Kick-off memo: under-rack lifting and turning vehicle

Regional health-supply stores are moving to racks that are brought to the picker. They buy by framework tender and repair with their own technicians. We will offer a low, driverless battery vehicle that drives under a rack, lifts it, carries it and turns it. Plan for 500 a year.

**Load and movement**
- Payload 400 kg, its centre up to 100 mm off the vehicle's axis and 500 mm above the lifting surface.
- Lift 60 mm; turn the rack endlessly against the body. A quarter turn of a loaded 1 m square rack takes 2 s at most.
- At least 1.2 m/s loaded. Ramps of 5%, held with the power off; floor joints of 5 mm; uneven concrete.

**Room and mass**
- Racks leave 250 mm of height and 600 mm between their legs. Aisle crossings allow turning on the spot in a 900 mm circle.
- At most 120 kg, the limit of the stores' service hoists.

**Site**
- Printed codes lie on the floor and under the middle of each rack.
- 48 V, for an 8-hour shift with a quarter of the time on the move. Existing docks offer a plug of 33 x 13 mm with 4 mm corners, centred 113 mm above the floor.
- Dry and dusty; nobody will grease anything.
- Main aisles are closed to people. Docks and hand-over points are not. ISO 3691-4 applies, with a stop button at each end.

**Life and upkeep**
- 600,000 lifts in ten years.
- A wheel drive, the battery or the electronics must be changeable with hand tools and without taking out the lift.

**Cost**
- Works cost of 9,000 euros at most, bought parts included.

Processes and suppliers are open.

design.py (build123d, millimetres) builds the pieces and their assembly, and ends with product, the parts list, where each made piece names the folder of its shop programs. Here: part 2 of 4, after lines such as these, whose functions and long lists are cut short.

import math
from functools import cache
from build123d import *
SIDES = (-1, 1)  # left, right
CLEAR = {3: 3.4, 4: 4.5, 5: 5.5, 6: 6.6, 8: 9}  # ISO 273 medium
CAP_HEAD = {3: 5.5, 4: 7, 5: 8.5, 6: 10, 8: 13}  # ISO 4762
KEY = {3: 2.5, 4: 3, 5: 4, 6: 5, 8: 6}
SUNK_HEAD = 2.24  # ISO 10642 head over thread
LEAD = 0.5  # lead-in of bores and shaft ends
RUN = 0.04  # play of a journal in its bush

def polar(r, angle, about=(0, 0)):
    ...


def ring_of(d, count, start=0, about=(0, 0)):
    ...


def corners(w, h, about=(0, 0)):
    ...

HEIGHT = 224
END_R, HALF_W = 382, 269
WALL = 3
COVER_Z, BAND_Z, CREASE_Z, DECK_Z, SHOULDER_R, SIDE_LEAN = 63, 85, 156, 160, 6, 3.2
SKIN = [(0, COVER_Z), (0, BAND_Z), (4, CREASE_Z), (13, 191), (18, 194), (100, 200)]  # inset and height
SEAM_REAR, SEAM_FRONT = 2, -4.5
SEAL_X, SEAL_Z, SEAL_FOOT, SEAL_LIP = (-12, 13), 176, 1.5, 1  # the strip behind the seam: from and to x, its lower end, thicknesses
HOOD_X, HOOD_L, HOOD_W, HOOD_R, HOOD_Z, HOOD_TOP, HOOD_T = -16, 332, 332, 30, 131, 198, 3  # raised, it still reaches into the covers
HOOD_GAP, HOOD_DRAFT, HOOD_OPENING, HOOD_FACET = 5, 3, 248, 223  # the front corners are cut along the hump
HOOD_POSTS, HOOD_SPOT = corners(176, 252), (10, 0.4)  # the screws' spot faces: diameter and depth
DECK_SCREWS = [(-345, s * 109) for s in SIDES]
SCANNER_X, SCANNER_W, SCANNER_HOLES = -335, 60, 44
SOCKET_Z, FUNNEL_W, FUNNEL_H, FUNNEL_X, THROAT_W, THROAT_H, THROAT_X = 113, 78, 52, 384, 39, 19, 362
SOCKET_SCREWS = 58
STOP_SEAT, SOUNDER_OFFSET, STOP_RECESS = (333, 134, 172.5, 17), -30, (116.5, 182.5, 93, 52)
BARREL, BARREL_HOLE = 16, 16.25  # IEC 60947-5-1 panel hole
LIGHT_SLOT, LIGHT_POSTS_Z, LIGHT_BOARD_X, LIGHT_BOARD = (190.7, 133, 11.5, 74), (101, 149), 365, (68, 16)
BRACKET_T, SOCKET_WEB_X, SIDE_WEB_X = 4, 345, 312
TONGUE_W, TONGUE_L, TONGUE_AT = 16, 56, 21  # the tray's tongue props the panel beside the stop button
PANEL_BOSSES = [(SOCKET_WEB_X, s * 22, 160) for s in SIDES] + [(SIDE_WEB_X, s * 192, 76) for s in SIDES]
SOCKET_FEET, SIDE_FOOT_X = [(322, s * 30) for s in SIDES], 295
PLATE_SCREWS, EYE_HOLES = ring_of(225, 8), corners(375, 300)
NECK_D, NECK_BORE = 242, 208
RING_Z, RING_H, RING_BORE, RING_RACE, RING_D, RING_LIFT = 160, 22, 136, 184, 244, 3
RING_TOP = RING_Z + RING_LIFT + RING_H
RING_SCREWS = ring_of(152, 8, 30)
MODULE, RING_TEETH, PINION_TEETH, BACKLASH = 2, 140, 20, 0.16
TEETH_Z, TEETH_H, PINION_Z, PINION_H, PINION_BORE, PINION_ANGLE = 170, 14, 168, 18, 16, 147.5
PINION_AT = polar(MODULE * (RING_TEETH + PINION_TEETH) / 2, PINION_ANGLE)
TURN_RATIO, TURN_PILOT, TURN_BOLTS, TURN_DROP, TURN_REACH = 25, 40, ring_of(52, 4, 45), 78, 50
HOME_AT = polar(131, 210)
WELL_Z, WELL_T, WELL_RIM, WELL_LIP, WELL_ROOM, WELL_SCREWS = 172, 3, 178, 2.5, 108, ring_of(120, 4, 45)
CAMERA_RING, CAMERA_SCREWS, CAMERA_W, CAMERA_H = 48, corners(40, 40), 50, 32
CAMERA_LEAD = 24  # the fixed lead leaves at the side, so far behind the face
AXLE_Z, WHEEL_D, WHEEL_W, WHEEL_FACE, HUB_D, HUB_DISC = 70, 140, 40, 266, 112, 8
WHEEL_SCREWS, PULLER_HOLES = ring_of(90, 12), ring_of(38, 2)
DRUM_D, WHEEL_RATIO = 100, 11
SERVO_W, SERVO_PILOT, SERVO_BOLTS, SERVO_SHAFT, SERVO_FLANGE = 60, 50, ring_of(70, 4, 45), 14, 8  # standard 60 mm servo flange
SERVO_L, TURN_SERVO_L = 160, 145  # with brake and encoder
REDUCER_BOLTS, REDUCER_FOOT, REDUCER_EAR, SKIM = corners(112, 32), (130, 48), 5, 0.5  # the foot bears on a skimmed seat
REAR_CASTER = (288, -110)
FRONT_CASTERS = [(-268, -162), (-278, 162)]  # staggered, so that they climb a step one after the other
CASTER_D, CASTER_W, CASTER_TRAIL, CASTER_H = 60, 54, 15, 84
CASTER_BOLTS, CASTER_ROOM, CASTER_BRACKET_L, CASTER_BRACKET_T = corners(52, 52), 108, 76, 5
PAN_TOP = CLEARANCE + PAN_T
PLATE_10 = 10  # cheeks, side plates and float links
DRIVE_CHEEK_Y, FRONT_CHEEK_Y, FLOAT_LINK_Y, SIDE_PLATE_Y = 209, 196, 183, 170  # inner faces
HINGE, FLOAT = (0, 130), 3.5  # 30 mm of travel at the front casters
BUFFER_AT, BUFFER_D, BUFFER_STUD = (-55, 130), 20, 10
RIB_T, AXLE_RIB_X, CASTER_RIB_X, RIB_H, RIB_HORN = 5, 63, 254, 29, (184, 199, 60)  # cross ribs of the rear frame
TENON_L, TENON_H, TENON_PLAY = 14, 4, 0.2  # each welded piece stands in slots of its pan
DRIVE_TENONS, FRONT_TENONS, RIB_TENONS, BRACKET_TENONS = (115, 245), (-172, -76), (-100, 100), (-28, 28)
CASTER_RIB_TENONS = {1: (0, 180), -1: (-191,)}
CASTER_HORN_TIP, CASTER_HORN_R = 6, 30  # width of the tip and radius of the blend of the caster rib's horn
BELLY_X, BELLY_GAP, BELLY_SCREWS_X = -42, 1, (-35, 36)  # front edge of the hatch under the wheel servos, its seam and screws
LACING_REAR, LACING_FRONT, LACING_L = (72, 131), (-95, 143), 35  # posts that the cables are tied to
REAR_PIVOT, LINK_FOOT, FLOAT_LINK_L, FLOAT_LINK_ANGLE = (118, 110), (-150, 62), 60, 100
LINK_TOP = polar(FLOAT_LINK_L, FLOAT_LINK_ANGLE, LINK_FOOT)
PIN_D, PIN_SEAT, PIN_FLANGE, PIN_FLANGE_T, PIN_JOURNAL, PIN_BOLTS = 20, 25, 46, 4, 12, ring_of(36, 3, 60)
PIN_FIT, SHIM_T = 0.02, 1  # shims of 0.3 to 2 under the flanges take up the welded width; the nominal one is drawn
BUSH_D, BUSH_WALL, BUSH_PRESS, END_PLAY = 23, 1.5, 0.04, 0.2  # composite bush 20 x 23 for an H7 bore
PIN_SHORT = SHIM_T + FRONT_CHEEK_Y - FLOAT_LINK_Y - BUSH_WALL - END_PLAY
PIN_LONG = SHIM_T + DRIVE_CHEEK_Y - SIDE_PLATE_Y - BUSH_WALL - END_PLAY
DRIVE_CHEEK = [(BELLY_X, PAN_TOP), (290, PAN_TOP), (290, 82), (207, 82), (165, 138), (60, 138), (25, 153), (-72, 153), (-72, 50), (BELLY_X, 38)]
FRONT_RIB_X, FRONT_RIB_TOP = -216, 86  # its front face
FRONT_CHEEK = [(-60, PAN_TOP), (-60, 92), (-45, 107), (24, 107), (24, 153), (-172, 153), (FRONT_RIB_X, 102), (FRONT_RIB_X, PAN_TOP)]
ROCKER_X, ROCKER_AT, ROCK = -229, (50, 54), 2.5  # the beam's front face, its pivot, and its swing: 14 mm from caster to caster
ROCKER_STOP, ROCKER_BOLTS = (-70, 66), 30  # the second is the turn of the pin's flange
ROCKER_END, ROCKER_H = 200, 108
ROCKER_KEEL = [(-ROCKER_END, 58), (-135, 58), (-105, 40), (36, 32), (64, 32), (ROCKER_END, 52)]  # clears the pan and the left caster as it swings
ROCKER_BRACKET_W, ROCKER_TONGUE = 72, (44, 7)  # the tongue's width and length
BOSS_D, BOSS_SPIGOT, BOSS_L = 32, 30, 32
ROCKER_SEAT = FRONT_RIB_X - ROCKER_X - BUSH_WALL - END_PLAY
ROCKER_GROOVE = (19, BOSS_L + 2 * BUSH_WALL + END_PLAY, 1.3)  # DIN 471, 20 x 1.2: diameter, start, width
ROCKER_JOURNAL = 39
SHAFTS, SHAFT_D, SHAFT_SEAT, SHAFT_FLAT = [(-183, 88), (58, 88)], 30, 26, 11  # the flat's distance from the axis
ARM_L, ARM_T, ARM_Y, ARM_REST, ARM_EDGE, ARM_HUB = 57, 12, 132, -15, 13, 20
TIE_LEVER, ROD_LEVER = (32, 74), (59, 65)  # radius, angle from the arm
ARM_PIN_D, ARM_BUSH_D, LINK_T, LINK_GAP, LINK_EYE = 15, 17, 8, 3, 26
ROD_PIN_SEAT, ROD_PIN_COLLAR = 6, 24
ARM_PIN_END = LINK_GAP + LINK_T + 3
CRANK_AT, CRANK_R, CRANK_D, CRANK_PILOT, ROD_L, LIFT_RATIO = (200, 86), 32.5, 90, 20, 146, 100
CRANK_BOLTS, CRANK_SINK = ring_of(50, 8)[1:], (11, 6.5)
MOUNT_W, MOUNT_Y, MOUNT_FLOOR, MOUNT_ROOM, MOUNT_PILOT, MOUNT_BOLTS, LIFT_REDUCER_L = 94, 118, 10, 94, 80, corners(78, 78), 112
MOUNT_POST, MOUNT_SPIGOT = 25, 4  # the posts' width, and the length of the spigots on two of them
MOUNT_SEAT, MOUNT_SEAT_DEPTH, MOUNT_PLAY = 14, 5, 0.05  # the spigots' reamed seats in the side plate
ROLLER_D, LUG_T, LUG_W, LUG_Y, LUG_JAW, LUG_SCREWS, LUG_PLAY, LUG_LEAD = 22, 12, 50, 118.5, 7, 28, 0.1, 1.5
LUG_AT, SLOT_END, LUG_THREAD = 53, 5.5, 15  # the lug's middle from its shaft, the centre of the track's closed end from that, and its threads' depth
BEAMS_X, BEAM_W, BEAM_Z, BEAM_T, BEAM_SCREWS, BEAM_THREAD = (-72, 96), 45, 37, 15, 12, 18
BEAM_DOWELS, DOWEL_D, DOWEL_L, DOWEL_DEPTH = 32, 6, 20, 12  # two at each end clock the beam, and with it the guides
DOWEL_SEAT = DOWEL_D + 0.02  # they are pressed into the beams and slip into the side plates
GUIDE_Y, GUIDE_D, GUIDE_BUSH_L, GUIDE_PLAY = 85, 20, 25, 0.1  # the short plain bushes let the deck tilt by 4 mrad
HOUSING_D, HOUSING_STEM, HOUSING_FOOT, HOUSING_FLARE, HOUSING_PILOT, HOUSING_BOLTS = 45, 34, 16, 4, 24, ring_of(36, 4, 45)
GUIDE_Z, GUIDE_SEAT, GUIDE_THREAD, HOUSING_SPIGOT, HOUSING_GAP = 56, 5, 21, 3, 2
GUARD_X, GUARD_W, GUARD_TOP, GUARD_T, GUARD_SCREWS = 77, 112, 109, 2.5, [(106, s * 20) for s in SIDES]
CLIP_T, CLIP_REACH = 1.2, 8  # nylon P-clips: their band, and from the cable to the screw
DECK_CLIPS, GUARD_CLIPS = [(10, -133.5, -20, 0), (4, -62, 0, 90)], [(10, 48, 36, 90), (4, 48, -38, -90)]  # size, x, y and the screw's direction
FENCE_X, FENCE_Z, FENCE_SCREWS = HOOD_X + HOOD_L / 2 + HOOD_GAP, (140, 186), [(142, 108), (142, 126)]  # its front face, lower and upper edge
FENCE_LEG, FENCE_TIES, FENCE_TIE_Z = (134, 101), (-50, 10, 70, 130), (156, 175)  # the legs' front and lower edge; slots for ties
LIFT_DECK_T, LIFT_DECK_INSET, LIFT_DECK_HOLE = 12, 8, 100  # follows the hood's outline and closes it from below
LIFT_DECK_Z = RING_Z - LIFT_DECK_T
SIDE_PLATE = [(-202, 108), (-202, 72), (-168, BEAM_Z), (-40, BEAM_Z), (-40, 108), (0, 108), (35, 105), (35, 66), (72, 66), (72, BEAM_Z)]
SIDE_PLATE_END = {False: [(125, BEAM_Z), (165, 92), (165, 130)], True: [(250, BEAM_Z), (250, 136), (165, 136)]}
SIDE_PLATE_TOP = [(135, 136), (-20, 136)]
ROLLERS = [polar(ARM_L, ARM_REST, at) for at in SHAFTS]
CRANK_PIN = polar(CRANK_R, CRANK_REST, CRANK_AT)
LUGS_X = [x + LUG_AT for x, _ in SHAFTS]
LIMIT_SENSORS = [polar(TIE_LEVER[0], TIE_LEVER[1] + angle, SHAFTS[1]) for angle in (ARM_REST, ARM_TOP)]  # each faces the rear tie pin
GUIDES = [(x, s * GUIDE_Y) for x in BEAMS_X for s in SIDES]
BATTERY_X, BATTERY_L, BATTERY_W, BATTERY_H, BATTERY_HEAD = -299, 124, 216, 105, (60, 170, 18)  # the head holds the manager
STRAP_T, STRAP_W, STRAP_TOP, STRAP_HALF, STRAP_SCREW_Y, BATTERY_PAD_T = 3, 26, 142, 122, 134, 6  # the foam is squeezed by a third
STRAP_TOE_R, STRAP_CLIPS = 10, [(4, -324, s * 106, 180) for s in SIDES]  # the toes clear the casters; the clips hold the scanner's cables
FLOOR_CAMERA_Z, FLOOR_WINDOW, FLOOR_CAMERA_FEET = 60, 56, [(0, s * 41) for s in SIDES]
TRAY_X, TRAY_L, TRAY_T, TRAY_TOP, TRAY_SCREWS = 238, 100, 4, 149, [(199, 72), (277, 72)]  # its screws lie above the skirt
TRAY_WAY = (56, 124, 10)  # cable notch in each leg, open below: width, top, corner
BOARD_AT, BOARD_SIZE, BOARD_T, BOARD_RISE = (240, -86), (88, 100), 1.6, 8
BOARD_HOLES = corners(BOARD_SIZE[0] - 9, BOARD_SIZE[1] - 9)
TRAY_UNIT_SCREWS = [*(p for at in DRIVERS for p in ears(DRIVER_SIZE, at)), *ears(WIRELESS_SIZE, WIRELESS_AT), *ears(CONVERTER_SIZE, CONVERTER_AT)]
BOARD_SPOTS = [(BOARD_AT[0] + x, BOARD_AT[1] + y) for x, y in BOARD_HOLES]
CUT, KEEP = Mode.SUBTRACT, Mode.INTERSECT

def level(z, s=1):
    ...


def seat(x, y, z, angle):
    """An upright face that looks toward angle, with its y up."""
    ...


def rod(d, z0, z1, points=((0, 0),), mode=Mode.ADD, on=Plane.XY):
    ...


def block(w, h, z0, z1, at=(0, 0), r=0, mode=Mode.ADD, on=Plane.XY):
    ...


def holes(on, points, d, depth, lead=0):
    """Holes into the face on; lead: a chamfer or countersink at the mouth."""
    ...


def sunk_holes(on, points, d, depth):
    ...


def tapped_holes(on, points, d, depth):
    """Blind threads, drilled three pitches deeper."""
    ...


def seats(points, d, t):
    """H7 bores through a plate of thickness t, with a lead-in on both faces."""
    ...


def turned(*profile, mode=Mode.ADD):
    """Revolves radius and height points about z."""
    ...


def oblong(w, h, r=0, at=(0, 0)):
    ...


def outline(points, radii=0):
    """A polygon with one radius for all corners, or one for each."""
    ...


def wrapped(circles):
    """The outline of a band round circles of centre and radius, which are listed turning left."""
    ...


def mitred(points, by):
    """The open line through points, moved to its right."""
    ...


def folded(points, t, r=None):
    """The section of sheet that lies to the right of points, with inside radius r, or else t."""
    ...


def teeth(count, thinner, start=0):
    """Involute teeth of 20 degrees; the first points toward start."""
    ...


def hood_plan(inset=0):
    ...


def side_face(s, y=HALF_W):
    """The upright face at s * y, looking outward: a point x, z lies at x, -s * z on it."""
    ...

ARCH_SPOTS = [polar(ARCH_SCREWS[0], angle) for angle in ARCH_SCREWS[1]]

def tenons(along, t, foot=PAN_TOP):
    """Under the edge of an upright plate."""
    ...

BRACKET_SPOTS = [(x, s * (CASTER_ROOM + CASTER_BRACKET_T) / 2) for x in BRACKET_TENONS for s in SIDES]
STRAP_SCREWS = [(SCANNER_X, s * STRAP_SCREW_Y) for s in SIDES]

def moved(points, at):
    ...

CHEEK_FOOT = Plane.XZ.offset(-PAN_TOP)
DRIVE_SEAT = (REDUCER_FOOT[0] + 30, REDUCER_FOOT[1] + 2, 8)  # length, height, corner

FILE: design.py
@cache
def make_drive_cheek():
    """The left one. The wheel drive enters its slot from below; the drive's seat and threads are cut after welding."""
    top, axle, slot = level(PLATE_10), (0, AXLE_Z), SERVO_W + 2 * TENON_PLAY
    with BuildPart() as cheek:
        extrude(outline(DRIVE_CHEEK, [0, 0, 8, 20, 25, 20, 20, 15, 6, 4]), PLATE_10)
        tenons(DRIVE_TENONS, PLATE_10)
        extrude(outline([(90, 50), (188, 50), (168, 74), (90, 74)], 6), PLATE_10, mode=CUT)
        block(slot, 2 * slot, 0, PLATE_10, (0, AXLE_Z - slot / 2), 4, CUT)
        block(*DRIVE_SEAT[:2], PLATE_10 - SKIM, PLATE_10, axle, DRIVE_SEAT[2], CUT)
        seats([HINGE], BUSH_D, PLATE_10)
        seats([REAR_PIVOT], PIN_SEAT, PLATE_10)
        holes(top, moved(REDUCER_BOLTS, axle), 6, PLATE_10)
        holes(top, moved(PIN_BOLTS, REAR_PIVOT) + TRAY_SCREWS, 5, PLATE_10)
        holes(top, [*moved(ARCH_SPOTS, axle), LACING_REAR], 4, PLATE_10)
        holes(top, [BUFFER_AT], BUFFER_STUD, PLATE_10)
        tapped_holes(CHEEK_FOOT, [(x, PLATE_10 / 2) for x in BELLY_SCREWS_X], 5, 10)
    return cheek.part


@cache
def make_right_drive_cheek():
    with BuildPart() as cheek:
        add(make_drive_cheek())
        mirror(about=level(PLATE_10 / 2), mode=Mode.REPLACE)
    return cheek.part


@cache
def make_axle_rib():
    """Sets the cheeks' spacing, and keeps them upright under the wheels' load."""
    foot, tip, high = RIB_HORN
    half = [(DRIVE_CHEEK_Y, 0), (DRIVE_CHEEK_Y, high), (tip, high), (foot, RIB_H)]
    with BuildPart() as rib:
        extrude(outline([*half, *((-y, z) for y, z in half[::-1])], [0, 0, 4, 6, 6, 4, 0, 0]), RIB_T)
        tenons(RIB_TENONS, RIB_T, 0)
    return rib.part


@cache
def make_caster_rib(side=1):
    """With the bracket and the gusset, a beam from cheek to cheek for the rear caster's load. The long rib runs out up its cheek in a horn, as the axle rib does."""
    y, high = REAR_CASTER[1] + side * (CASTER_ROOM / 2 + CASTER_BRACKET_T), CASTER_H - CASTER_BRACKET_T - PAN_TOP
    horn = [(DRIVE_CHEEK_Y, high), (DRIVE_CHEEK_Y - CASTER_HORN_TIP, high), (RIB_HORN[0], RIB_H)]
    end, radii = (horn, [0, 0, 0, 0, CASTER_HORN_R, 0]) if side > 0 else ([(-DRIVE_CHEEK_Y, RIB_H)], 0)
    with BuildPart() as rib:
        extrude(outline([(y, 0), (side * DRIVE_CHEEK_Y, 0), *end, (y, high)], radii), RIB_T)
        tenons(CASTER_RIB_TENONS[side], RIB_T, 0)
    return rib.part


def make_caster_gusset():
    return make_caster_rib(-1)


def stop_slot(at, pivot, angle):
    """The buffer meets its ends after angle each way."""
    swing = math.dist(at, pivot) * math.sin(math.radians(angle))
    block(BUFFER_D + 4, BUFFER_D + 2 * swing, 0, PLATE_10, at, BUFFER_D / 2, CUT)


@cache
def make_front_cheek():
    with BuildPart() as cheek:
        extrude(outline(FRONT_CHEEK, [0, 10, 10, 22, 22, 25, 10, 0]), PLATE_10)
        tenons(FRONT_TENONS, PLATE_10)
        block(90, 40, 0, PLATE_10, (-125, 70), 12, CUT)
        stop_slot(BUFFER_AT, HINGE, FLOAT)
        seats([HINGE, LINK_TOP], PIN_SEAT, PLATE_10)
        holes(level(PLATE_10), moved(PIN_BOLTS, HINGE) + moved(PIN_BOLTS, LINK_TOP), 5, PLATE_10)
        holes(level(PLATE_10), [LACING_FRONT], 4, PLATE_10)
    return cheek.part


@cache
def make_caster_bracket():
    t, half, h = CASTER_BRACKET_T, CASTER_ROOM / 2 + CASTER_BRACKET_T, CASTER_H + CASTER_BRACKET_T - PAN_TOP
    with BuildPart() as bracket:
        extrude(Plane.YZ * folded([(-half, 0), (-half, h), (half, h), (half, 0)], t), CASTER_BRACKET_L / 2, both=True)
        for at in BRACKET_SPOTS:
            block(TENON_L, t, -TENON_H, 0, at)
        holes(level(h), CASTER_BOLTS, CLEAR[6], t)
    return bracket.part


@cache
def make_front_rib():
    """Carries the rocker's boss from cheek to cheek."""
    with BuildPart() as rib:
        block(2 * FRONT_CHEEK_Y, FRONT_RIB_TOP - PAN_TOP, 0, PLATE_10, (0, (PAN_TOP + FRONT_RIB_TOP) / 2))
        tenons(RIB_TENONS, PLATE_10)
        holes(level(PLATE_10), [ROCKER_AT], BOSS_SPIGOT + TENON_PLAY, PLATE_10)
        holes(level(PLATE_10), [ROCKER_STOP], BUFFER_STUD, PLATE_10)
    return rib.part


@cache
def make_rocker_boss():
    with BuildPart() as boss:
        turned((0, 0), (BOSS_SPIGOT / 2 - LEAD, 0), (BOSS_SPIGOT / 2, LEAD), (BOSS_SPIGOT / 2, PLATE_10), (BOSS_D / 2, PLATE_10), (BOSS_D / 2, BOSS_L), (0, BOSS_L))
        seats([(0, 0)], BUSH_D, BOSS_L)
    return boss.part


@cache
def make_rocker_beam():
    """Keeps both front casters down, so that a twisted floor takes no load off a drive wheel. It is deep for the twist of their overhang."""
    with BuildPart() as beam:
        extrude(outline([*ROCKER_KEEL, (ROCKER_END, ROCKER_H), (-ROCKER_END, ROCKER_H)], 6), PLATE_10)
        stop_slot(ROCKER_STOP, ROCKER_AT, ROCK)
        for _, y in FRONT_CASTERS:
            block(ROCKER_TONGUE[0] + TENON_PLAY, PLATE_10 + TENON_PLAY, 0, PLATE_10, (y, CASTER_H + PLATE_10 / 2), mode=CUT)
        seats([ROCKER_AT], PIN_SEAT, PLATE_10)
        holes(level(PLATE_10), [polar(math.hypot(x, y), math.degrees(math.atan2(y, x)) + ROCKER_BOLTS, ROCKER_AT) for x, y in PIN_BOLTS], 5, PLATE_10)
    return beam.part


@cache
def rocker_bracket(side):
    """Flat, about its caster's axis. Its tongue is plug-welded in the beam's slot, and its shoulders take 4 mm fillets above and below."""
    reach, half, (wide, long) = ROCKER_X - FRONT_CASTERS[side > 0][0], ROCKER_BRACKET_W / 2, ROCKER_TONGUE
    with BuildPart() as bracket:
        extrude(outline([(-half, -half), (reach, -half), (reach, half), (-half, half)], [10, 0, 0, 10]), PLATE_10)
        block(long, wide, 0, PLATE_10, (reach + long / 2, 0))
        holes(level(PLATE_10), CASTER_BOLTS, CLEAR[6], PLATE_10)
    return bracket.part


def make_left_rocker_bracket():
    return rocker_bracket(-1)


def make_right_rocker_bracket():
    return rocker_bracket(1)


@cache
def make_pivot_pin(length=PIN_SHORT, journal_l=PIN_JOURNAL):
    """The flange bears on z = 0; the seat's shoulder takes the end thrust of the bush."""
    r, journal, end = (PIN_SEAT - PIN_FIT) / 2, (PIN_D - RUN) / 2, -length - journal_l
    with BuildPart() as pin:
        turned((0, PIN_FLANGE_T), (PIN_FLANGE / 2, PIN_FLANGE_T), (PIN_FLANGE / 2, 0), (r, 0), (r, LEAD - length), (r - LEAD, -length), (journal, -length), (journal, end + 1), (journal - 1, end), (0, end))
        holes(level(PIN_FLANGE_T), PIN_BOLTS, CLEAR[5], PIN_FLANGE_T)
    return pin.part


def make_long_pivot_pin():
    return make_pivot_pin(PIN_LONG)


@cache
def make_rocker_pin():
    groove, start, wide = ROCKER_GROOVE
    with BuildPart() as pin:
        add(make_pivot_pin(ROCKER_SEAT, ROCKER_JOURNAL))
        add(Pos(0, 0, -ROCKER_SEAT - start - wide) * make_ring(PIN_SEAT, groove, wide), mode=CUT)
    return pin.part


@cache
def make_pin_shim():
    with BuildPart() as shim:
        rod(PIN_FLANGE, 0, SHIM_T)
        holes(level(SHIM_T), [(0, 0)], PIN_SEAT + 0.4, SHIM_T)
        holes(level(SHIM_T), PIN_BOLTS, CLEAR[5], SHIM_T)
    return shim.part


def link(length, eye, shank, bore, t, rise=0):
    """rise: how far the shank lies above the line of the eyes."""
    with BuildPart() as part:
        with BuildSketch() as sketch:
            with Locations((0, 0), (length, 0)):
                Circle(eye / 2)
            add(oblong(length, shank, 0, (length / 2, rise)))
            fillet([v for v in sketch.vertices() if abs(abs(v.Y - rise) - shank / 2) < 0.01], 10)
        extrude(amount=t)
        seats([(0, 0), (length, 0)], bore, t)
    return part.part


@cache
def make_float_link():
    return link(FLOAT_LINK_L, 40, 30, BUSH_D, PLATE_10)


# ================================================================ lift
@cache
def make_tie_link():
    """Its raised shank clears the wheel servo at full float."""
    return link(math.dist(*SHAFTS), LINK_EYE, 16, ARM_BUSH_D, LINK_T, 3)


@cache
def make_lift_rod():
    return link(ROD_L, LINK_EYE, 16, ARM_BUSH_D, LINK_T)


BEAM_SPOTS, DOWEL_SPOTS = ([(x + s * pitch / 2, BEAM_Z + BEAM_T / 2) for x in BEAMS_X for s in SIDES] for pitch in (BEAM_SCREWS, BEAM_DOWELS))
MOUNT_LONG, MOUNT_SHORT = [MOUNT_BOLTS[k] for k in (0, 1, 3)], MOUNT_BOLTS[2]
MOUNT_SPIGOTS = MOUNT_LONG[::2]  # on the diagonal

@cache
def make_side_plate(drive=False):
    top = level(PLATE_10)
    with BuildPart() as plate:
        extrude(outline(SIDE_PLATE + SIDE_PLATE_END[drive] + SIDE_PLATE_TOP, 6), PLATE_10)
        seats([*SHAFTS, REAR_PIVOT], BUSH_D, PLATE_10)
        seats([LINK_FOOT], PIN_SEAT, PLATE_10)
        holes(top, moved(PIN_BOLTS, LINK_FOOT), 5, PLATE_10)
        holes(top, BEAM_SPOTS, CLEAR[6], PLATE_10)
        holes(top, FENCE_SCREWS, 4, PLATE_10)
        seats(DOWEL_SPOTS, DOWEL_SEAT, PLATE_10)
        block(54, 44, 0, PLATE_10, (-88, 88), 12, CUT)
        if drive:
            holes(top, moved(MOUNT_LONG, CRANK_AT), CLEAR[8], PLATE_10)
            holes(top, moved(MOUNT_SPIGOTS, CRANK_AT), MOUNT_SEAT, MOUNT_SEAT_DEPTH, LEAD)
            block(60, 32, 0, PLATE_10, (CRANK_PIN[0] + 14, CRANK_PIN[1]), 15, CUT)  # lets the pliers reach the crank pin's circlip
        else:
            holes(top, LIMIT_SENSORS, CLEAR[8], PLATE_10)
    return plate.part


def make_drive_side_plate():
    return make_side_plate(True)


@cache
def make_cross_beam():
    spots = [(0, s * GUIDE_Y) for s in SIDES]
    with BuildPart() as beam:
        block(BEAM_W, 2 * SIDE_PLATE_Y, 0, BEAM_T)
        seats(spots, HOUSING_PILOT, BEAM_T)
        sunk_holes(level(0, -1), [p for at in spots for p in moved(HOUSING_BOLTS, at)], 4, BEAM_T)
        holes(level(BEAM_T), moved(GUARD_SCREWS, (-BEAMS_X[1], 0)), 4, BEAM_T)
        for s in SIDES:
            tapped_holes(side_face(s, SIDE_PLATE_Y), [(k * BEAM_SCREWS / 2, -s * BEAM_T / 2) for k in SIDES], 6, BEAM_THREAD)
            holes(side_face(s, SIDE_PLATE_Y), [(k * BEAM_DOWELS / 2, -s * BEAM_T / 2) for k in SIDES], DOWEL_D, DOWEL_DEPTH, LEAD)
    return beam.part


HOUSING_H = LIFT_DECK_Z - HOUSING_GAP - BEAM_Z - BEAM_T


@cache
def make_guide_housing():
    r, stem, pilot, bush, bore, shoulder = HOUSING_D / 2, HOUSING_STEM / 2, (HOUSING_PILOT - RUN) / 2, BUSH_D / 2, (GUIDE_D + 1) / 2, HOUSING_H - GUIDE_BUSH_L
    with BuildPart() as housing:
        turned((bore, -HOUSING_SPIGOT), (pilot - LEAD, -HOUSING_SPIGOT), (pilot, LEAD - HOUSING_SPIGOT), (pilot, 0), (r, 0), (r, HOUSING_FOOT), (stem, HOUSING_FOOT + HOUSING_FLARE), (stem, HOUSING_H),
               (bush + LEAD, HOUSING_H), (bush, HOUSING_H - LEAD), (bush, shoulder), (bore, shoulder))
        tapped_holes(level(0, -1), HOUSING_BOLTS, 4, 11)
    return housing.part


@cache
def make_guide_post():
    """Both ends are alike: the lower thread takes the handle that puts it in."""
    length = LIFT_DECK_Z + GUIDE_SEAT - GUIDE_Z
    with BuildPart() as post:
        rod(GUIDE_D, 0, length)  # ground shaft, h6
        chamfer(post.edges().filter_by(GeomType.CIRCLE), 1)
        for face in (level(length), level(0, -1)):
            tapped_holes(face, [(0, 0)], 8, GUIDE_THREAD)
    return post.part


SHAFT_SHOULDER = SIDE_PLATE_Y - BUSH_WALL - END_PLAY
SHAFT_END = SIDE_PLATE_Y + PLATE_10


@cache
def make_cross_shaft():
    """The arms are clocked by the flats, pushed against the shoulders and welded from outside."""
    with BuildPart() as shaft:
        rod(SHAFT_D, -ARM_Y, ARM_Y)
        rod(SHAFT_SEAT, -SHAFT_SHOULDER, SHAFT_SHOULDER)
        for s in SIDES:
            block(SHAFT_D, SHAFT_D, s * ARM_Y, s * SHAFT_END, (SHAFT_FLAT + SHAFT_D / 2, 0), mode=CUT)
        rod(PIN_D - RUN, -SHAFT_END, SHAFT_END)
        chamfer([e for e in shaft.edges().filter_by(GeomType.CIRCLE) if abs(e.arc_center.Z) > SHAFT_END - 0.1], 1)
    return shaft.part


def arm(*levers):
    """The seats and the roller's thread are cut after welding, in line through both arms."""
    extrude(wrapped([((0, 0), ARM_HUB), ((ARM_L, 0), ARM_EDGE), *((polar(*lever), ARM_EDGE) for lever in levers)]), ARM_T)
    with BuildSketch() as seat_hole:
        Circle((SHAFT_SEAT + TENON_PLAY) / 2)
        add(oblong(SHAFT_D, SHAFT_D, 0, (SHAFT_FLAT + (TENON_PLAY + SHAFT_D) / 2, 0)), mode=CUT)
    extrude(seat_hole.sketch, ARM_T, mode=CUT)
    seats([polar(*TIE_LEVER)], ARM_PIN_D, ARM_T)
    holes(level(ARM_T), [(ARM_L, 0)], 10, ARM_T)


def rod_pin_seat(front, back, at):
    """The pin stands in a blind seat, and a screw from behind draws its collar down."""
    holes(front, [tuple(front.to_local_coords(Vector(at)))[:2]], ARM_PIN_D, ROD_PIN_SEAT, LEAD)
    sunk_holes(back, [tuple(back.to_local_coords(Vector(at)))[:2]], 8, ARM_T)


@cache
def make_lift_arm():
    with BuildPart() as part:
        arm(TIE_LEVER)
    return part.part


@cache
def make_drive_arm():
    with BuildPart() as part:
        arm(ROD_LEVER, TIE_LEVER)
        rod_pin_seat(level(0, -1), level(ARM_T), polar(*ROD_LEVER))
    return part.part


ARM_PIN_GROOVE = (14.3, LINK_GAP + LINK_T + END_PLAY, 1.1)  # DIN 471, 15 x 1: diameter, start, width
ARM_PIN_COLLAR, ARM_PIN_ROOT, ARM_PIN_PRESS = (21, LINK_GAP - 1 - END_PLAY), ARM_T - 0.5, 0.04


@cache
def make_arm_pin(root=ARM_PIN_ROOT, collar_d=ARM_PIN_COLLAR[0]):
    """Pressed in below z = 0, up to its collar."""
    seat_r, r, collar, (groove, z, wide) = (ARM_PIN_D + ARM_PIN_PRESS) / 2, (ARM_PIN_D - RUN) / 2, ARM_PIN_COLLAR[1], ARM_PIN_GROOVE
    with BuildPart() as pin:
        turned((0, -root), (seat_r - LEAD, -root), (seat_r, LEAD - root), (seat_r, 0), (collar_d / 2, 0), (collar_d / 2, collar), (r, collar), (r, z),
               (groove / 2, z), (groove / 2, z + wide), (r, z + wide), (r, ARM_PIN_END - LEAD), (r - LEAD, ARM_PIN_END), (0, ARM_PIN_END))
    return pin.part


ROD_PIN_ROOT, ROD_PIN_THREAD = ROD_PIN_SEAT - 0.5, 12


@cache
def make_rod_pin():
    with BuildPart() as pin:
        add(make_arm_pin(ROD_PIN_ROOT, ROD_PIN_COLLAR))
        tapped_holes(level(-ROD_PIN_ROOT, -1), [(0, 0)], 8, ROD_PIN_THREAD)
    return pin.part


@cache
def make_crank():
    with BuildPart() as crank:
        rod(CRANK_D, 0, ARM_T)
        seats([(0, 0)], CRANK_PILOT, ARM_T)
        rod_pin_seat(level(ARM_T), level(0, -1), (CRANK_R, 0))
        holes(level(ARM_T), CRANK_BOLTS, CLEAR[6], ARM_T)
        holes(level(ARM_T), CRANK_BOLTS, *CRANK_SINK)
    return crank.part


MOUNT_H = SIDE_PLATE_Y - MOUNT_Y
MOUNT_TOP = MOUNT_H + MOUNT_SPIGOT


@cache
def make_gear_mount():
    """The reducer's flange bears on z = 0 and the side plate on three posts; y points down, and the rod leaves where the fourth would be.
    Two spigots locate it in the side plate and take the rod's force; the screws pass with clearance and only clamp."""
    spigots, r = [(x, -y) for x, y in MOUNT_SPIGOTS], (MOUNT_SEAT - MOUNT_PLAY) / 2
    with BuildPart() as mount:
        for x, y in MOUNT_LONG:
            block(MOUNT_POST, MOUNT_POST, MOUNT_FLOOR, MOUNT_H, (math.copysign(MOUNT_W - MOUNT_POST, x) / 2, math.copysign(MOUNT_W - MOUNT_POST, -y) / 2))
        rod(MOUNT_ROOM, MOUNT_FLOOR, MOUNT_H, mode=CUT)
        block(MOUNT_W, MOUNT_W, 0, MOUNT_FLOOR)
        seats([(0, 0)], MOUNT_PILOT, MOUNT_FLOOR)
        rod(2 * r, MOUNT_H, MOUNT_TOP, spigots)
        chamfer(mount.edges().group_by(Axis.Z)[-1], LEAD)
        holes(level(MOUNT_TOP), [(x, -y) for x, y in MOUNT_LONG], CLEAR[8], MOUNT_TOP)
        holes(level(MOUNT_FLOOR), [(MOUNT_SHORT[0], -MOUNT_SHORT[1])], CLEAR[8], MOUNT_FLOOR)
    return mount.part


LUG_H = LIFT_DECK_Z - ROLLERS[0][1]


def lug_track(stock=0):
    """Open toward the shaft, with a lead-in, and longer than the roller's way."""
    r, mouth = (ROLLER_D + LUG_PLAY) / 2 - stock, -LUG_W / 2
    half = [(SLOT_END, r), (mouth + LUG_LEAD + stock, r), (mouth - 1, r + LUG_LEAD + 1 + stock)]
    with BuildSketch() as track:
        add(outline([*half, *((x, -y) for x, y in half[::-1])]))
        with Locations((SLOT_END, 0)):
            Circle(r)
    return track.sketch


@cache
def make_roller_lug(stock=0):
    """Seat and track are milled, and ground in one holding, so that the four tracks lie square and at one height."""
    low, high = -ROLLER_D / 2 - LUG_JAW, LUG_H + stock
    with BuildPart() as lug:
        with BuildSketch():
            add(outline([(-LUG_W / 2, low), (LUG_W / 2, low), (LUG_W / 2, high), (-LUG_W / 2, high)], [2, 15, 0, 0]))
            add(lug_track(stock), mode=CUT)
            add(oblong(26, 26, 10, (0, 39)), mode=CUT)
        extrude(amount=LUG_T)
        tapped_holes(side_face(1, high), [(s * LUG_SCREWS / 2, -LUG_T / 2) for s in SIDES], 6, LUG_THREAD)
    return lug.part


def clip_screws(clips):
    return [polar(d / 2 + CLIP_REACH, angle, (x, y)) for d, x, y, angle in clips]


LUG_SPOTS = [(x + k * LUG_SCREWS / 2, s * (LUG_Y + LUG_T / 2)) for s in SIDES for x in LUGS_X for k in SIDES]


@cache
def make_lift_deck():
    t, top = LIFT_DECK_T, level(LIFT_DECK_T)
    with BuildPart() as deck:
        extrude(hood_plan(LIFT_DECK_INSET), t)
        holes(top, [(0, 0)], LIFT_DECK_HOLE, t)
        seats([PINION_AT], TURN_PILOT, t)
        holes(level(0, -1), GUIDES, GUIDE_D, GUIDE_SEAT, LEAD)
        sunk_holes(top, GUIDES, 8, t)
        sunk_holes(top, LUG_SPOTS, 6, t)
        sunk_holes(top, moved(TURN_BOLTS, PINION_AT), 5, t)
        holes(top, RING_SCREWS, 6, t)
        holes(top, WELL_SCREWS + HOOD_POSTS + clip_screws(DECK_CLIPS), 4, t)
        holes(top, [HOME_AT], CLEAR[8], t)
    return deck.part


# ================================================================ brackets and boards
def angle_bracket(web_x, toe_x, top, width, floor=PAN_TOP, y=0):
    extrude(Plane.XZ.offset(-y) * folded([(web_x, top), (web_x, floor), (toe_x, floor)], BRACKET_T), width / 2, both=True)


@cache
def make_socket_bracket():
    web = Plane.YZ.offset(SOCKET_WEB_X)
    with BuildPart() as bracket:
        angle_bracket(SOCKET_WEB_X, SOCKET_FEET[0][0] - 14, PANEL_BOSSES[0][2] + 8, 80)
        block(THROAT_W + 1, THROAT_H + 1, -BRACKET_T, 0, (0, SOCKET_Z), 2, CUT, web)
        holes(web, [(s * SOCKET_SCREWS / 2, SOCKET_Z) for s in SIDES] + [(y, z) for _, y, z in PANEL_BOSSES[:2]], CLEAR[4], BRACKET_T)
        holes(level(PAN_TOP + BRACKET_T), SOCKET_FEET, CLEAR[4], BRACKET_T)
    return bracket.part


@cache
def make_panel_bracket():
    z = PANEL_BOSSES[2][2]
    with BuildPart() as bracket:
        angle_bracket(SIDE_WEB_X, SIDE_FOOT_X - 7, z + 8, 20)
        holes(Plane.YZ.offset(SIDE_WEB_X), [(0, z)], CLEAR[4], BRACKET_T)
        holes(level(PAN_TOP + BRACKET_T), [(SIDE_FOOT_X, 0)], CLEAR[4], BRACKET_T)
    return bracket.part


CAMERA_BRACKET_T = 2
CAMERA_BRACKET_TOP = FLOOR_CAMERA_Z + CAMERA_H + CAMERA_BRACKET_T


@cache
def make_camera_bracket():
    t, top, leg, toe = CAMERA_BRACKET_T, CAMERA_BRACKET_TOP, 31, 47
    with BuildPart() as bracket:
        extrude(Plane.YZ * folded([(-toe, PAN_TOP + t), (-leg, PAN_TOP + t), (-leg, top), (leg, top), (leg, PAN_TOP + t), (toe, PAN_TOP + t)], t), CAMERA_W / 2, both=True)
        holes(level(top), CAMERA_SCREWS, CLEAR[3], t)
        holes(level(PAN_TOP + t), FLOOR_CAMERA_FEET, CLEAR[4], t)
    return bracket.part


@cache
def make_cable_guard():
    """Keeps the cables off the rocking cross shaft. The moving ones are clipped to it, the others tied through its slots."""
    t, foot, tip = GUARD_T, BEAM_Z + BEAM_T + GUARD_T, SHAFTS[1][0] - 20
    with BuildPart() as guard:
        extrude(Plane.XZ * folded([(tip, GUARD_TOP), (GUARD_X + t, GUARD_TOP), (GUARD_X + t, foot), (GUARD_SCREWS[0][0] + 8, foot)], t), GUARD_W / 2, both=True)
        holes(level(foot), GUARD_SCREWS, CLEAR[4], t)
        holes(level(GUARD_TOP), clip_screws(GUARD_CLIPS), 4, t)
        for k in range(-2, 3):
            block(6, 3, GUARD_TOP - t, GUARD_TOP, (tip + 22, 13 * k), 1, CUT)
    return guard.part


FENCE_HALF = SIDE_PLATE_Y + PLATE_10 + GUARD_T


@cache
def make_cable_fence():
    """Stands between the hood's rim and the cables that rise behind it, which are tied through its slots."""
    t, back, (low, top), (tip, foot) = GUARD_T, FENCE_X + GUARD_T, FENCE_Z, FENCE_LEG
    with BuildPart() as fence:
        extrude(level(low) * folded([(tip, FENCE_HALF), (back, FENCE_HALF), (back, -FENCE_HALF), (tip, -FENCE_HALF)], t), top - low, dir=(0, 0, 1))
        for s in SIDES:
            extrude(seat(0, s * (FENCE_HALF - t / 2), 0, -90) * outline([(tip, low), (tip, foot), (FENCE_X - 2 * t, foot), (FENCE_X - 2 * t, low)], [0, 4, 4, 0]), t / 2, both=True)
            holes(side_face(s, FENCE_HALF), [(x, -s * z) for x, z in FENCE_SCREWS], CLEAR[4], t)
        for y in FENCE_TIES:
            for z in FENCE_TIE_Z:
                block(6, 3, FENCE_X, back, (y, z), 1, CUT, Plane.YZ)
    return fence.part


STRAP_FOOT = PAN_TOP + STRAP_T


@cache
def make_battery_strap():
    """Clamps the battery on the pan, and carries the scanner."""
    toe, under = STRAP_SCREW_Y + 7, STRAP_TOP - STRAP_T
    line = [(-toe, STRAP_FOOT), (-STRAP_HALF, STRAP_FOOT), (-STRAP_HALF, STRAP_TOP), (STRAP_HALF, STRAP_TOP), (STRAP_HALF, STRAP_FOOT), (toe, STRAP_FOOT)]
    with BuildPart() as strap:
        extrude(Plane.YZ.offset(SCANNER_X) * folded(line, STRAP_T), STRAP_W / 2, both=True)
        fillet(strap.edges().filter_by(Axis.Z).filter_by(lambda edge: abs(edge.center().Y) > toe - 0.1), STRAP_TOE_R)
        block(SCANNER_W + 2, SCANNER_W + 2, under, STRAP_TOP, (SCANNER_X, 0), 6)
        for at in DECK_SCREWS:
            block(16, 12, under, STRAP_TOP, at, 4)
        holes(level(STRAP_TOP), DECK_SCREWS, CLEAR[4], STRAP_T)
        holes(level(STRAP_TOP), clip_screws(STRAP_CLIPS), 4, STRAP_T)
        holes(level(STRAP_TOP), corners(SCANNER_HOLES, SCANNER_HOLES, (SCANNER_X, 0)), CLEAR[3], STRAP_T)
        holes(level(STRAP_FOOT), STRAP_SCREWS, CLEAR[5], STRAP_T)
    return strap.part


@cache
def make_battery_pad():
    with BuildPart() as pad:
        block(STRAP_W - 4, BATTERY_W - 20, 0, BATTERY_PAD_T, r=4)
    return pad.part


TRAY_HALF, TRAY_FOOT = DRIVE_CHEEK_Y + PLATE_10 + TRAY_T, TRAY_SCREWS[0][1] - 10


def tray_way(grown=0):
    w, top, r = TRAY_WAY
    return oblong(w + 2 * grown, 2 * (top + grown), r + grown)


@cache
def make_tray():
    """Lifts off on its four screws, with the cables left where they lie."""
    with BuildPart() as tray:
        extrude(Plane.YZ.offset(TRAY_X) * folded([(-TRAY_HALF, TRAY_FOOT), (-TRAY_HALF, TRAY_TOP), (TRAY_HALF, TRAY_TOP), (TRAY_HALF, TRAY_FOOT)], TRAY_T), TRAY_L / 2, both=True)
        holes(level(TRAY_TOP), TRAY_UNIT_SCREWS, 4, TRAY_T)
        holes(level(TRAY_TOP), BOARD_SPOTS, 3, TRAY_T)
        extrude(seat(TRAY_X, 0, 0, 90) * tray_way(), TRAY_HALF, both=True, mode=CUT)
        for s in SIDES:
            holes(side_face(s, TRAY_HALF), [(x, -s * z) for x, z in TRAY_SCREWS], CLEAR[5], TRAY_T)
        x, y, z, angle = STOP_SEAT
        floor = TRAY_TOP - TRAY_T
        extrude(seat(x, y, 0, angle - 90).offset(-TONGUE_AT) * folded([(-WALL, z + TONGUE_W / 2), (-WALL, floor), (-TONGUE_L, floor)], TRAY_T), TONGUE_W / 2, both=True)
    return tray.part


@cache
def make_io_board():
    with BuildPart() as board:
        block(*BOARD_SIZE, 0, BOARD_T)
        holes(level(BOARD_T), BOARD_HOLES, 3.2, BOARD_T)
    return board.part


LIGHT_PLUG = (-12, 0)  # on the back
LIGHT_HOLES = [(s * (LIGHT_POSTS_Z[1] - LIGHT_POSTS_Z[0]) / 2, 0) for s in SIDES]


@cache
def make_light_board():
    with BuildPart() as board:
        block(*LIGHT_BOARD, 0, BOARD_T)
        holes(level(BOARD_T), LIGHT_HOLES, 2.7, BOARD_T)
    return board.part


# ================================================================ bought: screws and standard parts
def hex_socket(af, z0, z1):
    with BuildSketch(level(z0)) as sketch:
        RegularPolygon(af / 2, 6, major_radius=False)
    extrude(sketch.sketch, z1 - z0, mode=CUT)


def shank(d, length):
    return [(0, -length), (0.4 * d, -length), (d / 2, 0.1 * d - length)]


@cache
def make_cap_screw(d, length):
    r = CAP_HEAD[d] / 2
    with BuildPart() as screw:
        turned(*shank(d, length), (d / 2, 0), (r, 0), (r, 0.9 * d), (r - 0.1 * d, d), (0, d))
        hex_socket(KEY[d], 0.45 * d, d)
    return screw.part


@cache
def make_button_screw(d, length):
    with BuildPart() as screw:
        turned(*shank(d, length), (d / 2, 0), (0.95 * d, 0), (0.95 * d, 0.1 * d), (0.75 * d, 0.35 * d), (0.45 * d, 0.55 * d), (0, 0.55 * d))
        hex_socket({3: 2, 4: 2.5, 5: 3, 6: 4}[d], 0.2 * d, d)
    return screw.part


@cache
def make_sunk_screw(d, length):
    r = SUNK_HEAD * d / 2
    with BuildPart() as screw:
        turned(*shank(d, length), (d / 2, d / 2 - r), (r, 0), (0, 0))
        hex_socket({4: 2.5, 5: 3, 6: 4, 8: 5}[d], -0.44 * d, 0)
    return screw.part


@cache
def make_tapping_screw(d, length):
    with BuildPart() as screw:
        turned((0, -length), (0.1 * d, -length), (d / 2, 0.8 * d - length), (d / 2, 0), (0.95 * d, 0), (0.95 * d, 0.48 * d), (0.64 * d, 0.83 * d), (0, 0.83 * d))
        for w, h in ((d, 0.22 * d), (0.22 * d, d)):
            block(w, h, 0.4 * d, d, mode=CUT)
    return screw.part


@cache
def make_dowel():
    with BuildPart() as dowel:
        rod(DOWEL_D, 0, DOWEL_L)
        chamfer(dowel.edges().filter_by(GeomType.CIRCLE), 0.6)
    return dowel.part


@cache
def make_hexagon(af, height, bore, depth=None, stud=0):
    """A nut, or a standoff with a stud below z = 0."""
    with BuildPart() as part:
        with BuildSketch():
            RegularPolygon(af / 2, 6, major_radius=False, rotation=30 if stud else 0)
        extrude(amount=height)
        holes(level(height), [(0, 0)], bore, depth or height)
        if stud:
            rod(bore, -stud, 0)
    return part.part


@cache
def make_ring(d, bore, height):
    with BuildPart() as ring:
        rod(d, 0, height)
        holes(level(height), [(0, 0)], bore, height)
    return ring.part


@cache
def make_cup_washer():
    with BuildPart() as washer:
        turned((CLEAR[4] / 2, 0), (8, 0), (7.5, 1.5), (5.5, 3), (SUNK_HEAD * 2, 3), (CLEAR[4] / 2, 3 - SUNK_HEAD * 2 + CLEAR[4] / 2))
    return washer.part


@cache
def make_bush(bore, d, length, flange):
    r, wall, seat_r = bore / 2, (d - bore) / 2, (d + BUSH_PRESS) / 2
    with BuildPart() as bush:
        section = [(r, wall - length), (d / 2 - 0.3, wall - length), (seat_r, wall - length + 0.8), (seat_r, 0), (flange / 2, 0), (flange / 2, wall), (r, wall)]
        revolve(Plane.XZ * outline(section, [0, 0, 0, wall, 0, 0, wall]), Axis.Z)
    return bush.part


@cache
def make_guide_bush():
    r, seat_r = (GUIDE_D + GUIDE_PLAY) / 2, (BUSH_D + BUSH_PRESS) / 2
    with BuildPart() as bush:
        turned((r + LEAD, 0), (seat_r - LEAD, 0), (seat_r, 2 * LEAD), (seat_r, GUIDE_BUSH_L), (r, GUIDE_BUSH_L), (r, LEAD))
    return bush.part


@cache
def make_circlip(groove=ARM_PIN_GROOVE[0], t=1, band=2.2, lug=3.6):
    r = groove / 2
    with BuildPart() as clip:
        with BuildSketch():
            with Locations((0, 0.2 * band)):
                Circle(r + 0.8 * band)
            add(oblong(2.8 * lug, 6, 0, (0, -r - lug + 3)))
            Circle(r + lug, mode=KEEP)
            Circle(r, mode=CUT)
            add(oblong(0.9 * lug, r + lug, 0, (0, -r)), mode=CUT)
            with Locations(*((s * 0.95 * lug, -r - 0.35 * lug) for s in SIDES)):
                Circle(0.24 * lug, mode=CUT)
        extrude(amount=t)
    return clip.part


@cache
def make_seam_strip():
    """Bonded inside the rear cover; its lip lies clear under the front cover, which swings over it."""
    inside = [(inset - HALF_W, z) for inset, z in mitred(SKIN[2:], WALL)]
    shoulder, thick = SHOULDER_R - WALL, SEAL_FOOT + SEAL_LIP
    with BuildPart() as strip:
        extrude(Plane.YZ.offset(SEAL_X[0]) * folded(inside, thick, shoulder - thick), SEAL_X[1] - SEAL_X[0], dir=(1, 0, 0))
        extrude(Plane.YZ.offset(SEAL_X[0]) * folded(inside, SEAL_FOOT, shoulder - SEAL_FOOT), SEAM_REAR - SEAL_X[0], dir=(1, 0, 0), mode=CUT)
        block(HOOD_L, HALF_W, SEAL_Z, HEIGHT, (0, -(HOOD_W + HALF_W) / 2 - HOOD_GAP), mode=KEEP)
    return strip.part


@cache
def make_right_seam_strip():
    with BuildPart() as strip:
        add(make_seam_strip())
        mirror(about=Plane.XZ, mode=Mode.REPLACE)
    return strip.part


@cache
def make_edge_guard():
    """Lines a cable notch of the tray."""
    with BuildPart() as guard:
        extrude(tray_way(), -TRAY_T)
        extrude(tray_way(3), 1.5)
        extrude(tray_way(-1.5), 2 * TRAY_T, both=True, mode=CUT)
        split(bisect_by=side_face(1, DRIVE_CHEEK[2][1] + 2))
    return guard.part


@cache
def make_cable_clip(d):
    """The cable runs along y over the origin, and the screw stands at +x."""
    hole, axis = d / 2 + CLIP_REACH, [(0, d / 2 + CLIP_T)]
    with BuildPart() as clip:
        rod(d + 2 * CLIP_T, -5, 5, axis, on=Plane.XZ)
        block(hole + 5, 10, 0, 2 * CLIP_T, ((hole + 5) / 2, 0))
        rod(d, -5, 5, axis, CUT, Plane.XZ)
        holes(level(2 * CLIP_T), [(hole, 0)], 4.4, 2 * CLIP_T)
    return clip.part


def key_shape(x0, x1, z, length):
    """A 5 mm key or keyseat, DIN 6885 A, along z."""
    with BuildPart() as key:
        with BuildSketch(Plane.YZ.offset(x0)), Locations((0, z)):
            SlotOverall(length, 5, rotation=90)
        extrude(amount=x1 - x0)
    return key.part


@cache
def make_pinion_key():
    with BuildPart() as key:
        with BuildSketch():
            SlotOverall(16, 5)
        extrude(amount=5)
    return key.part


KEY_SEAT = Location(Plane((PINION_BORE / 2 - 3, 0, PINION_Z - LIFT_DECK_Z + 8.5), x_dir=(0, 0, 1), z_dir=(1, 0, 0)))


@cache
def make_buffer():
    with BuildPart() as buffer:
        rod(BUFFER_D, 0, DRIVE_CHEEK_Y - FRONT_CHEEK_Y)
        rod(BUFFER_STUD, 0.5 - PLATE_10, 0)
    return buffer.part


@cache
def make_follower_stud():
    with BuildPart() as stud:
        turned(*shank(10, ARM_T - 0.5), (5, 0), (7.5, 0), (7.5, 1.5), (6, 1.5), (6, 13.5), (7.5, 13.5), (7.5, 15), (0, 15))
        hex_socket(5, 11, 15)
    return stud.part


@cache
def make_follower_roller():
    with BuildPart() as roller:
        turned((6.02, 1.6), (ROLLER_D / 2 - LEAD, 1.6), (ROLLER_D / 2, 2.1), (ROLLER_D / 2, 12.9), (ROLLER_D / 2 - LEAD, 13.4), (6.02, 13.4))
    return roller.part


# ================================================================ bought: drives
SERVO_PLUG = (SERVO_W / 2 + 9, 4)  # the cable leaves toward the tail: its height over the axis, its distance from the tail


@cache
def make_servo_case(length=SERVO_L):
    """The flange bears on z = 0; stator, brake and encoder lie below it, the plug toward y."""
    with BuildPart() as case:
        block(SERVO_W, SERVO_W, -length, 0, r=4)
        for at in SERVO_BOLTS:
            block(18, 18, -length, -SERVO_FLANGE, (at[0] * 1.1, at[1] * 1.1), 6, CUT)
        for z in (22 - length, 58 - length):
            with BuildPart(mode=CUT):
                block(SERVO_W, SERVO_W, z, z + 1)
                block(SERVO_W - 2, SERVO_W - 2, z, z + 1, mode=CUT)
        rod(SERVO_PILOT - 0.03, 0, 3)
        block(20, 16, SERVO_PLUG[1] - length, 30 - length, (0, SERVO_W / 2 + 7), 3)
        holes(level(0), SERVO_BOLTS, CLEAR[5], SERVO_FLANGE)
        holes(level(3), [(0, 0)], 17.05, 73)
        rod(33, -60.1, -14.9, mode=CUT)
    return case.part


def make_turn_servo_case():
    return make_servo_case(TURN_SERVO_L)


@cache
def make_servo_shaft():
    with BuildPart() as shaft:
        turned((0, -69.9), (8.5, -69.9), (8.5, -60), (16, -60), (16, -15), (8.5, -15), (8.5, 3), (SERVO_SHAFT / 2, 3), (SERVO_SHAFT / 2, 29.5), (SERVO_SHAFT / 2 - LEAD, 30), (0, 30))
        add(key_shape(4, 9, 18, 20))
    return shaft.part


@cache
def make_reducer_input(length):
    """The keyed hub and sun shaft of a reducer; z = 0 is the servo's flange."""
    with BuildPart() as hub:
        rod(25.95, 6, length)
        rod(30, 12, 16)
        rod(SERVO_SHAFT + 0.02, 6, 31, mode=CUT)
        block(9.3, 5.02, 6, 31, (4.65, 0), mode=CUT)
    return hub.part


def collar_room(face):
    """Where the input's bearing lies, behind the face that takes the servo."""
    rod(30.1, -16.1, -11.9, mode=CUT, on=face)

DRUM_TOP = WHEEL_FACE - HUB_DISC - DRIVE_CHEEK_Y - PLATE_10


@cache
def make_wheel_reducer_case():
    """z = 0 is the cheek's outer face. The square neck reaches through the cheek and carries the servo."""
    with BuildPart() as case:
        turned((0, SKIM), (47, SKIM), (47, 9.9), (30, 9.9), (30, DRUM_TOP - 6), (0, DRUM_TOP - 6))
        block(*REDUCER_FOOT, -SKIM, REDUCER_EAR, r=8)
        block(SERVO_W, SERVO_W, -PLATE_10, SKIM, r=4)
        rod(26, -PLATE_10, DRUM_TOP, mode=CUT)
        servo_seat(level(-PLATE_10, -1))
        sunk_holes(level(REDUCER_EAR), REDUCER_BOLTS, 6, REDUCER_EAR + SKIM)
    return case.part


@cache
def make_wheel_reducer_drum():
    r = DRUM_D / 2 - 0.02
    with BuildPart() as drum:
        turned((30.03, 10), (r, 10), (r, DRUM_TOP - 1), (r - 1, DRUM_TOP), (0, DRUM_TOP), (0, DRUM_TOP - 5.9), (30.03, DRUM_TOP - 5.9))
        holes(level(DRUM_TOP), WHEEL_SCREWS, 4, 11)
    return drum.part


def servo_seat(face):
    holes(face, [(0, 0)], SERVO_PILOT, 4)
    holes(face, SERVO_BOLTS, 5, 11)
    collar_room(face)


@cache
def make_lift_reducer_case():
    with BuildPart() as case:
        block(MOUNT_W, MOUNT_W, -14, 0, r=5)
        turned((0, 9), (MOUNT_PILOT / 2 - LEAD, 9), (MOUNT_PILOT / 2 - 0.02, 8.5), (MOUNT_PILOT / 2 - 0.02, -14), (44, -14), (44, -80), (38, -86), (0, -86))
        block(SERVO_W + 2, SERVO_W + 2, -LIFT_REDUCER_L, -86, r=4)
        rod(63.05, -25, 9, mode=CUT)
        rod(26, -LIFT_REDUCER_L, -25, mode=CUT)
        holes(level(0), MOUNT_BOLTS, 8, 14)
        servo_seat(level(-LIFT_REDUCER_L, -1))
    return case.part


@cache
def make_lift_reducer_flange():
    top = ARM_Y - MOUNT_Y
    with BuildPart() as flange:
        turned((0, -24.9), (31.5, -24.9), (31.5, top), (CRANK_PILOT / 2 - 0.02, top), (CRANK_PILOT / 2 - 0.02, top + 3.5), (CRANK_PILOT / 2 - LEAD, top + 4), (0, top + 4))
        holes(level(top), ring_of(50, 8), 6, 13)
    return flange.part


TURN_FACE = Plane.XZ.offset(TURN_REACH).shift_origin((0, -TURN_REACH, -TURN_DROP))


@cache
def make_turn_reducer_case():
    with BuildPart() as case:
        rod(TURN_PILOT - 0.03, 0, 4)
        rod(SERVO_W, SERVO_W / 2 - TURN_DROP, 0)
        block(SERVO_W, SERVO_W, -TURN_REACH - SERVO_W / 2, 0, r=4, on=TURN_FACE)
        rod(SERVO_W - 10, 25 - TURN_DROP, 35 - TURN_DROP)
        rod(22.05, -TURN_DROP - 15, 4, mode=CUT)
        holes(TURN_FACE, [(0, 0)], 26, TURN_REACH)
        holes(level(0), TURN_BOLTS, 5, 11)
        servo_seat(TURN_FACE)
    return case.part


TURN_SHAFT_TOP = PINION_Z + PINION_H - 0.5 - LIFT_DECK_Z


@cache
def make_turn_reducer_shaft():
    r, shoulder = PINION_BORE / 2 - 0.01, PINION_Z - LIFT_DECK_Z
    with BuildPart() as shaft:
        turned((0, -TURN_DROP - 14.9), (11, -TURN_DROP - 14.9), (11, shoulder), (r, shoulder), (r, TURN_SHAFT_TOP - LEAD), (r - LEAD, TURN_SHAFT_TOP), (0, TURN_SHAFT_TOP))
        add(KEY_SEAT * make_pinion_key(), mode=CUT)
        holes(level(TURN_SHAFT_TOP), [(0, 0)], 5, 13)
    return shaft.part


def race(r, z):
    return [(r, z - 4), (r + 4, z), (r, z + 4)]


@cache
def make_slewing_inner():
    r = RING_RACE / 2
    with BuildPart() as ring:
        turned((RING_BORE / 2, 0), (r, 0), *race(r, 12.5), (r, RING_H), (RING_BORE / 2 + LEAD, RING_H), (RING_BORE / 2, RING_H - LEAD))
        holes(level(RING_H), RING_SCREWS, CLEAR[6], RING_H)
        holes(level(RING_H), RING_SCREWS, 11, 6.5)
    return ring.part


@cache
def make_slewing_gear():
    r, top, pilot = RING_RACE / 2 + 0.05, RING_TOP - RING_Z, NECK_BORE / 2 - 0.05
    with BuildPart() as ring:
        extrude(level(TEETH_Z - RING_Z) * teeth(RING_TEETH, BACKLASH / 2, PINION_ANGLE + 180 / RING_TEETH), TEETH_H)
        rod(RING_D - 4, 0, top, mode=CUT)
        turned((r, RING_LIFT), (RING_D / 2, RING_LIFT), (RING_D / 2, top), (pilot, top), (pilot, top + 1.5), (pilot - LEAD, top + 2), (r, top + 2), *race(r, 12.5)[::-1])
        holes(level(top), PLATE_SCREWS, 8, RING_H)
        rod(8, TEETH_Z - RING_Z, TEETH_Z - RING_Z + 5, [HOME_AT], CUT)  # the home sensor's mark
    return ring.part


@cache
def make_caster_plate():
    with BuildPart() as plate:
        block(68, 68, CASTER_H - 8, CASTER_H, r=6)
        rod(56, CASTER_H - 13, CASTER_H - 8)
        rod(20, CASTER_H - 18, CASTER_H - 13)
        holes(level(CASTER_H), CASTER_BOLTS, 6, 8)
    return plate.part


@cache
def make_caster_fork():
    axle = (CASTER_TRAIL, CASTER_D / 2)
    with BuildPart() as fork:
        rod(58, CASTER_H - 21, CASTER_H - 13.1)
        rod(20.05, CASTER_H - 18.1, CASTER_H, mode=CUT)
        extrude(Plane.XZ * outline([(-22, CASTER_H - 20), (axle[0] - 6, axle[1] - 10), (axle[0] + 12, axle[1] - 10), (24, CASTER_H - 20)]), 2.4, both=True)
        rod(10, -CASTER_W / 2, CASTER_W / 2, [axle], on=Plane.XZ)
    return fork.part


@cache
def make_caster_wheel():
    """One of the pair, about z."""
    with BuildPart() as wheel:
        revolve(Plane.XZ * outline([(5.03, 2.5), (CASTER_D / 2, 2.5), (CASTER_D / 2, CASTER_W / 2), (5.03, CASTER_W / 2)], [0, 9, 9, 0]), Axis.Z)
    return wheel.part


# ================================================================ bought: sensors, controls and electrics
@cache
def make_camera_body():
    """Looks along z from its front face at z = 0; the lens barrel belongs to it."""
    with BuildPart() as body:
        block(CAMERA_W, CAMERA_W, -CAMERA_H, 0, r=4)
        rod(23, 0, WELL_T + 0.5)
        rod(18, 1, WELL_T + 0.5, mode=CUT)
        rod(8, -CAMERA_W / 2 - 6, -CAMERA_W / 2, [(0, -CAMERA_LEAD)], on=Plane.YZ)
        for face in (level(0), level(-CAMERA_H, -1)):
            holes(face, CAMERA_SCREWS, 3, 8)
    return body.part


@cache
def make_camera_lens():
    with BuildPart() as lens:
        rod(18, 1, WELL_T)
    return lens.part


@cache
def make_scanner_base():
    with BuildPart() as base:
        block(SCANNER_W, SCANNER_W, 0, DECK_Z + 1 - STRAP_TOP, r=4)
        rod(10, -SCANNER_W / 2 - 5, SCANNER_W / 2 + 5, [(20, 7)], on=Plane.XZ)  # Ethernet at the left, supply and zone outputs at the right
        holes(level(0, -1), corners(SCANNER_HOLES, SCANNER_HOLES), 3, 8)
    return base.part


@cache
def make_scanner_head():
    z = DECK_Z + 1 - STRAP_TOP
    with BuildPart() as head:
        turned((0, z), (23, z), (23, z + 6), (22, z + 7), (20, z + 27), (21, z + 28), (21, z + 32), (19, z + 34), (0, z + 34))
    return head.part


@cache
def make_proximity_sensor():
    """M8 x 1 barrel; it senses from z = 0 toward -z."""
    with BuildPart() as sensor:
        rod(8, 0, 28)
        rod(6, 28, 30)
    return sensor.part


def barrel(depth):
    rod(BARREL, -12, 0)
    rod(BARREL - 2, -depth, -12)


@cache
def make_stop_body():
    with BuildPart() as body:
        barrel(28)
        rod(20, 0, 5)
        rod(12, 5, 9)
    return body.part


@cache
def make_stop_head():
    with BuildPart() as head:
        revolve(Plane.XZ * outline([(0, 9), (13, 9), (13.5, 19.5), (0, 21)], [0, 1, 2.5, 0]), Axis.Z)
    return head.part


@cache
def make_push_button():
    with BuildPart() as button:
        barrel(22)
        turned((0, 0), (10.5, 0), (10.5, 9), (9.5, 10), (0, 10))
    return button.part


@cache
def make_power_button():
    with BuildPart() as button:
        barrel(22)
        turned((0, 0), (10, 0), (10, 1.5), (8.5, 3), (7.5, 3), (7.5, 2), (6, 2), (6, 3), (0, 3))
    return button.part
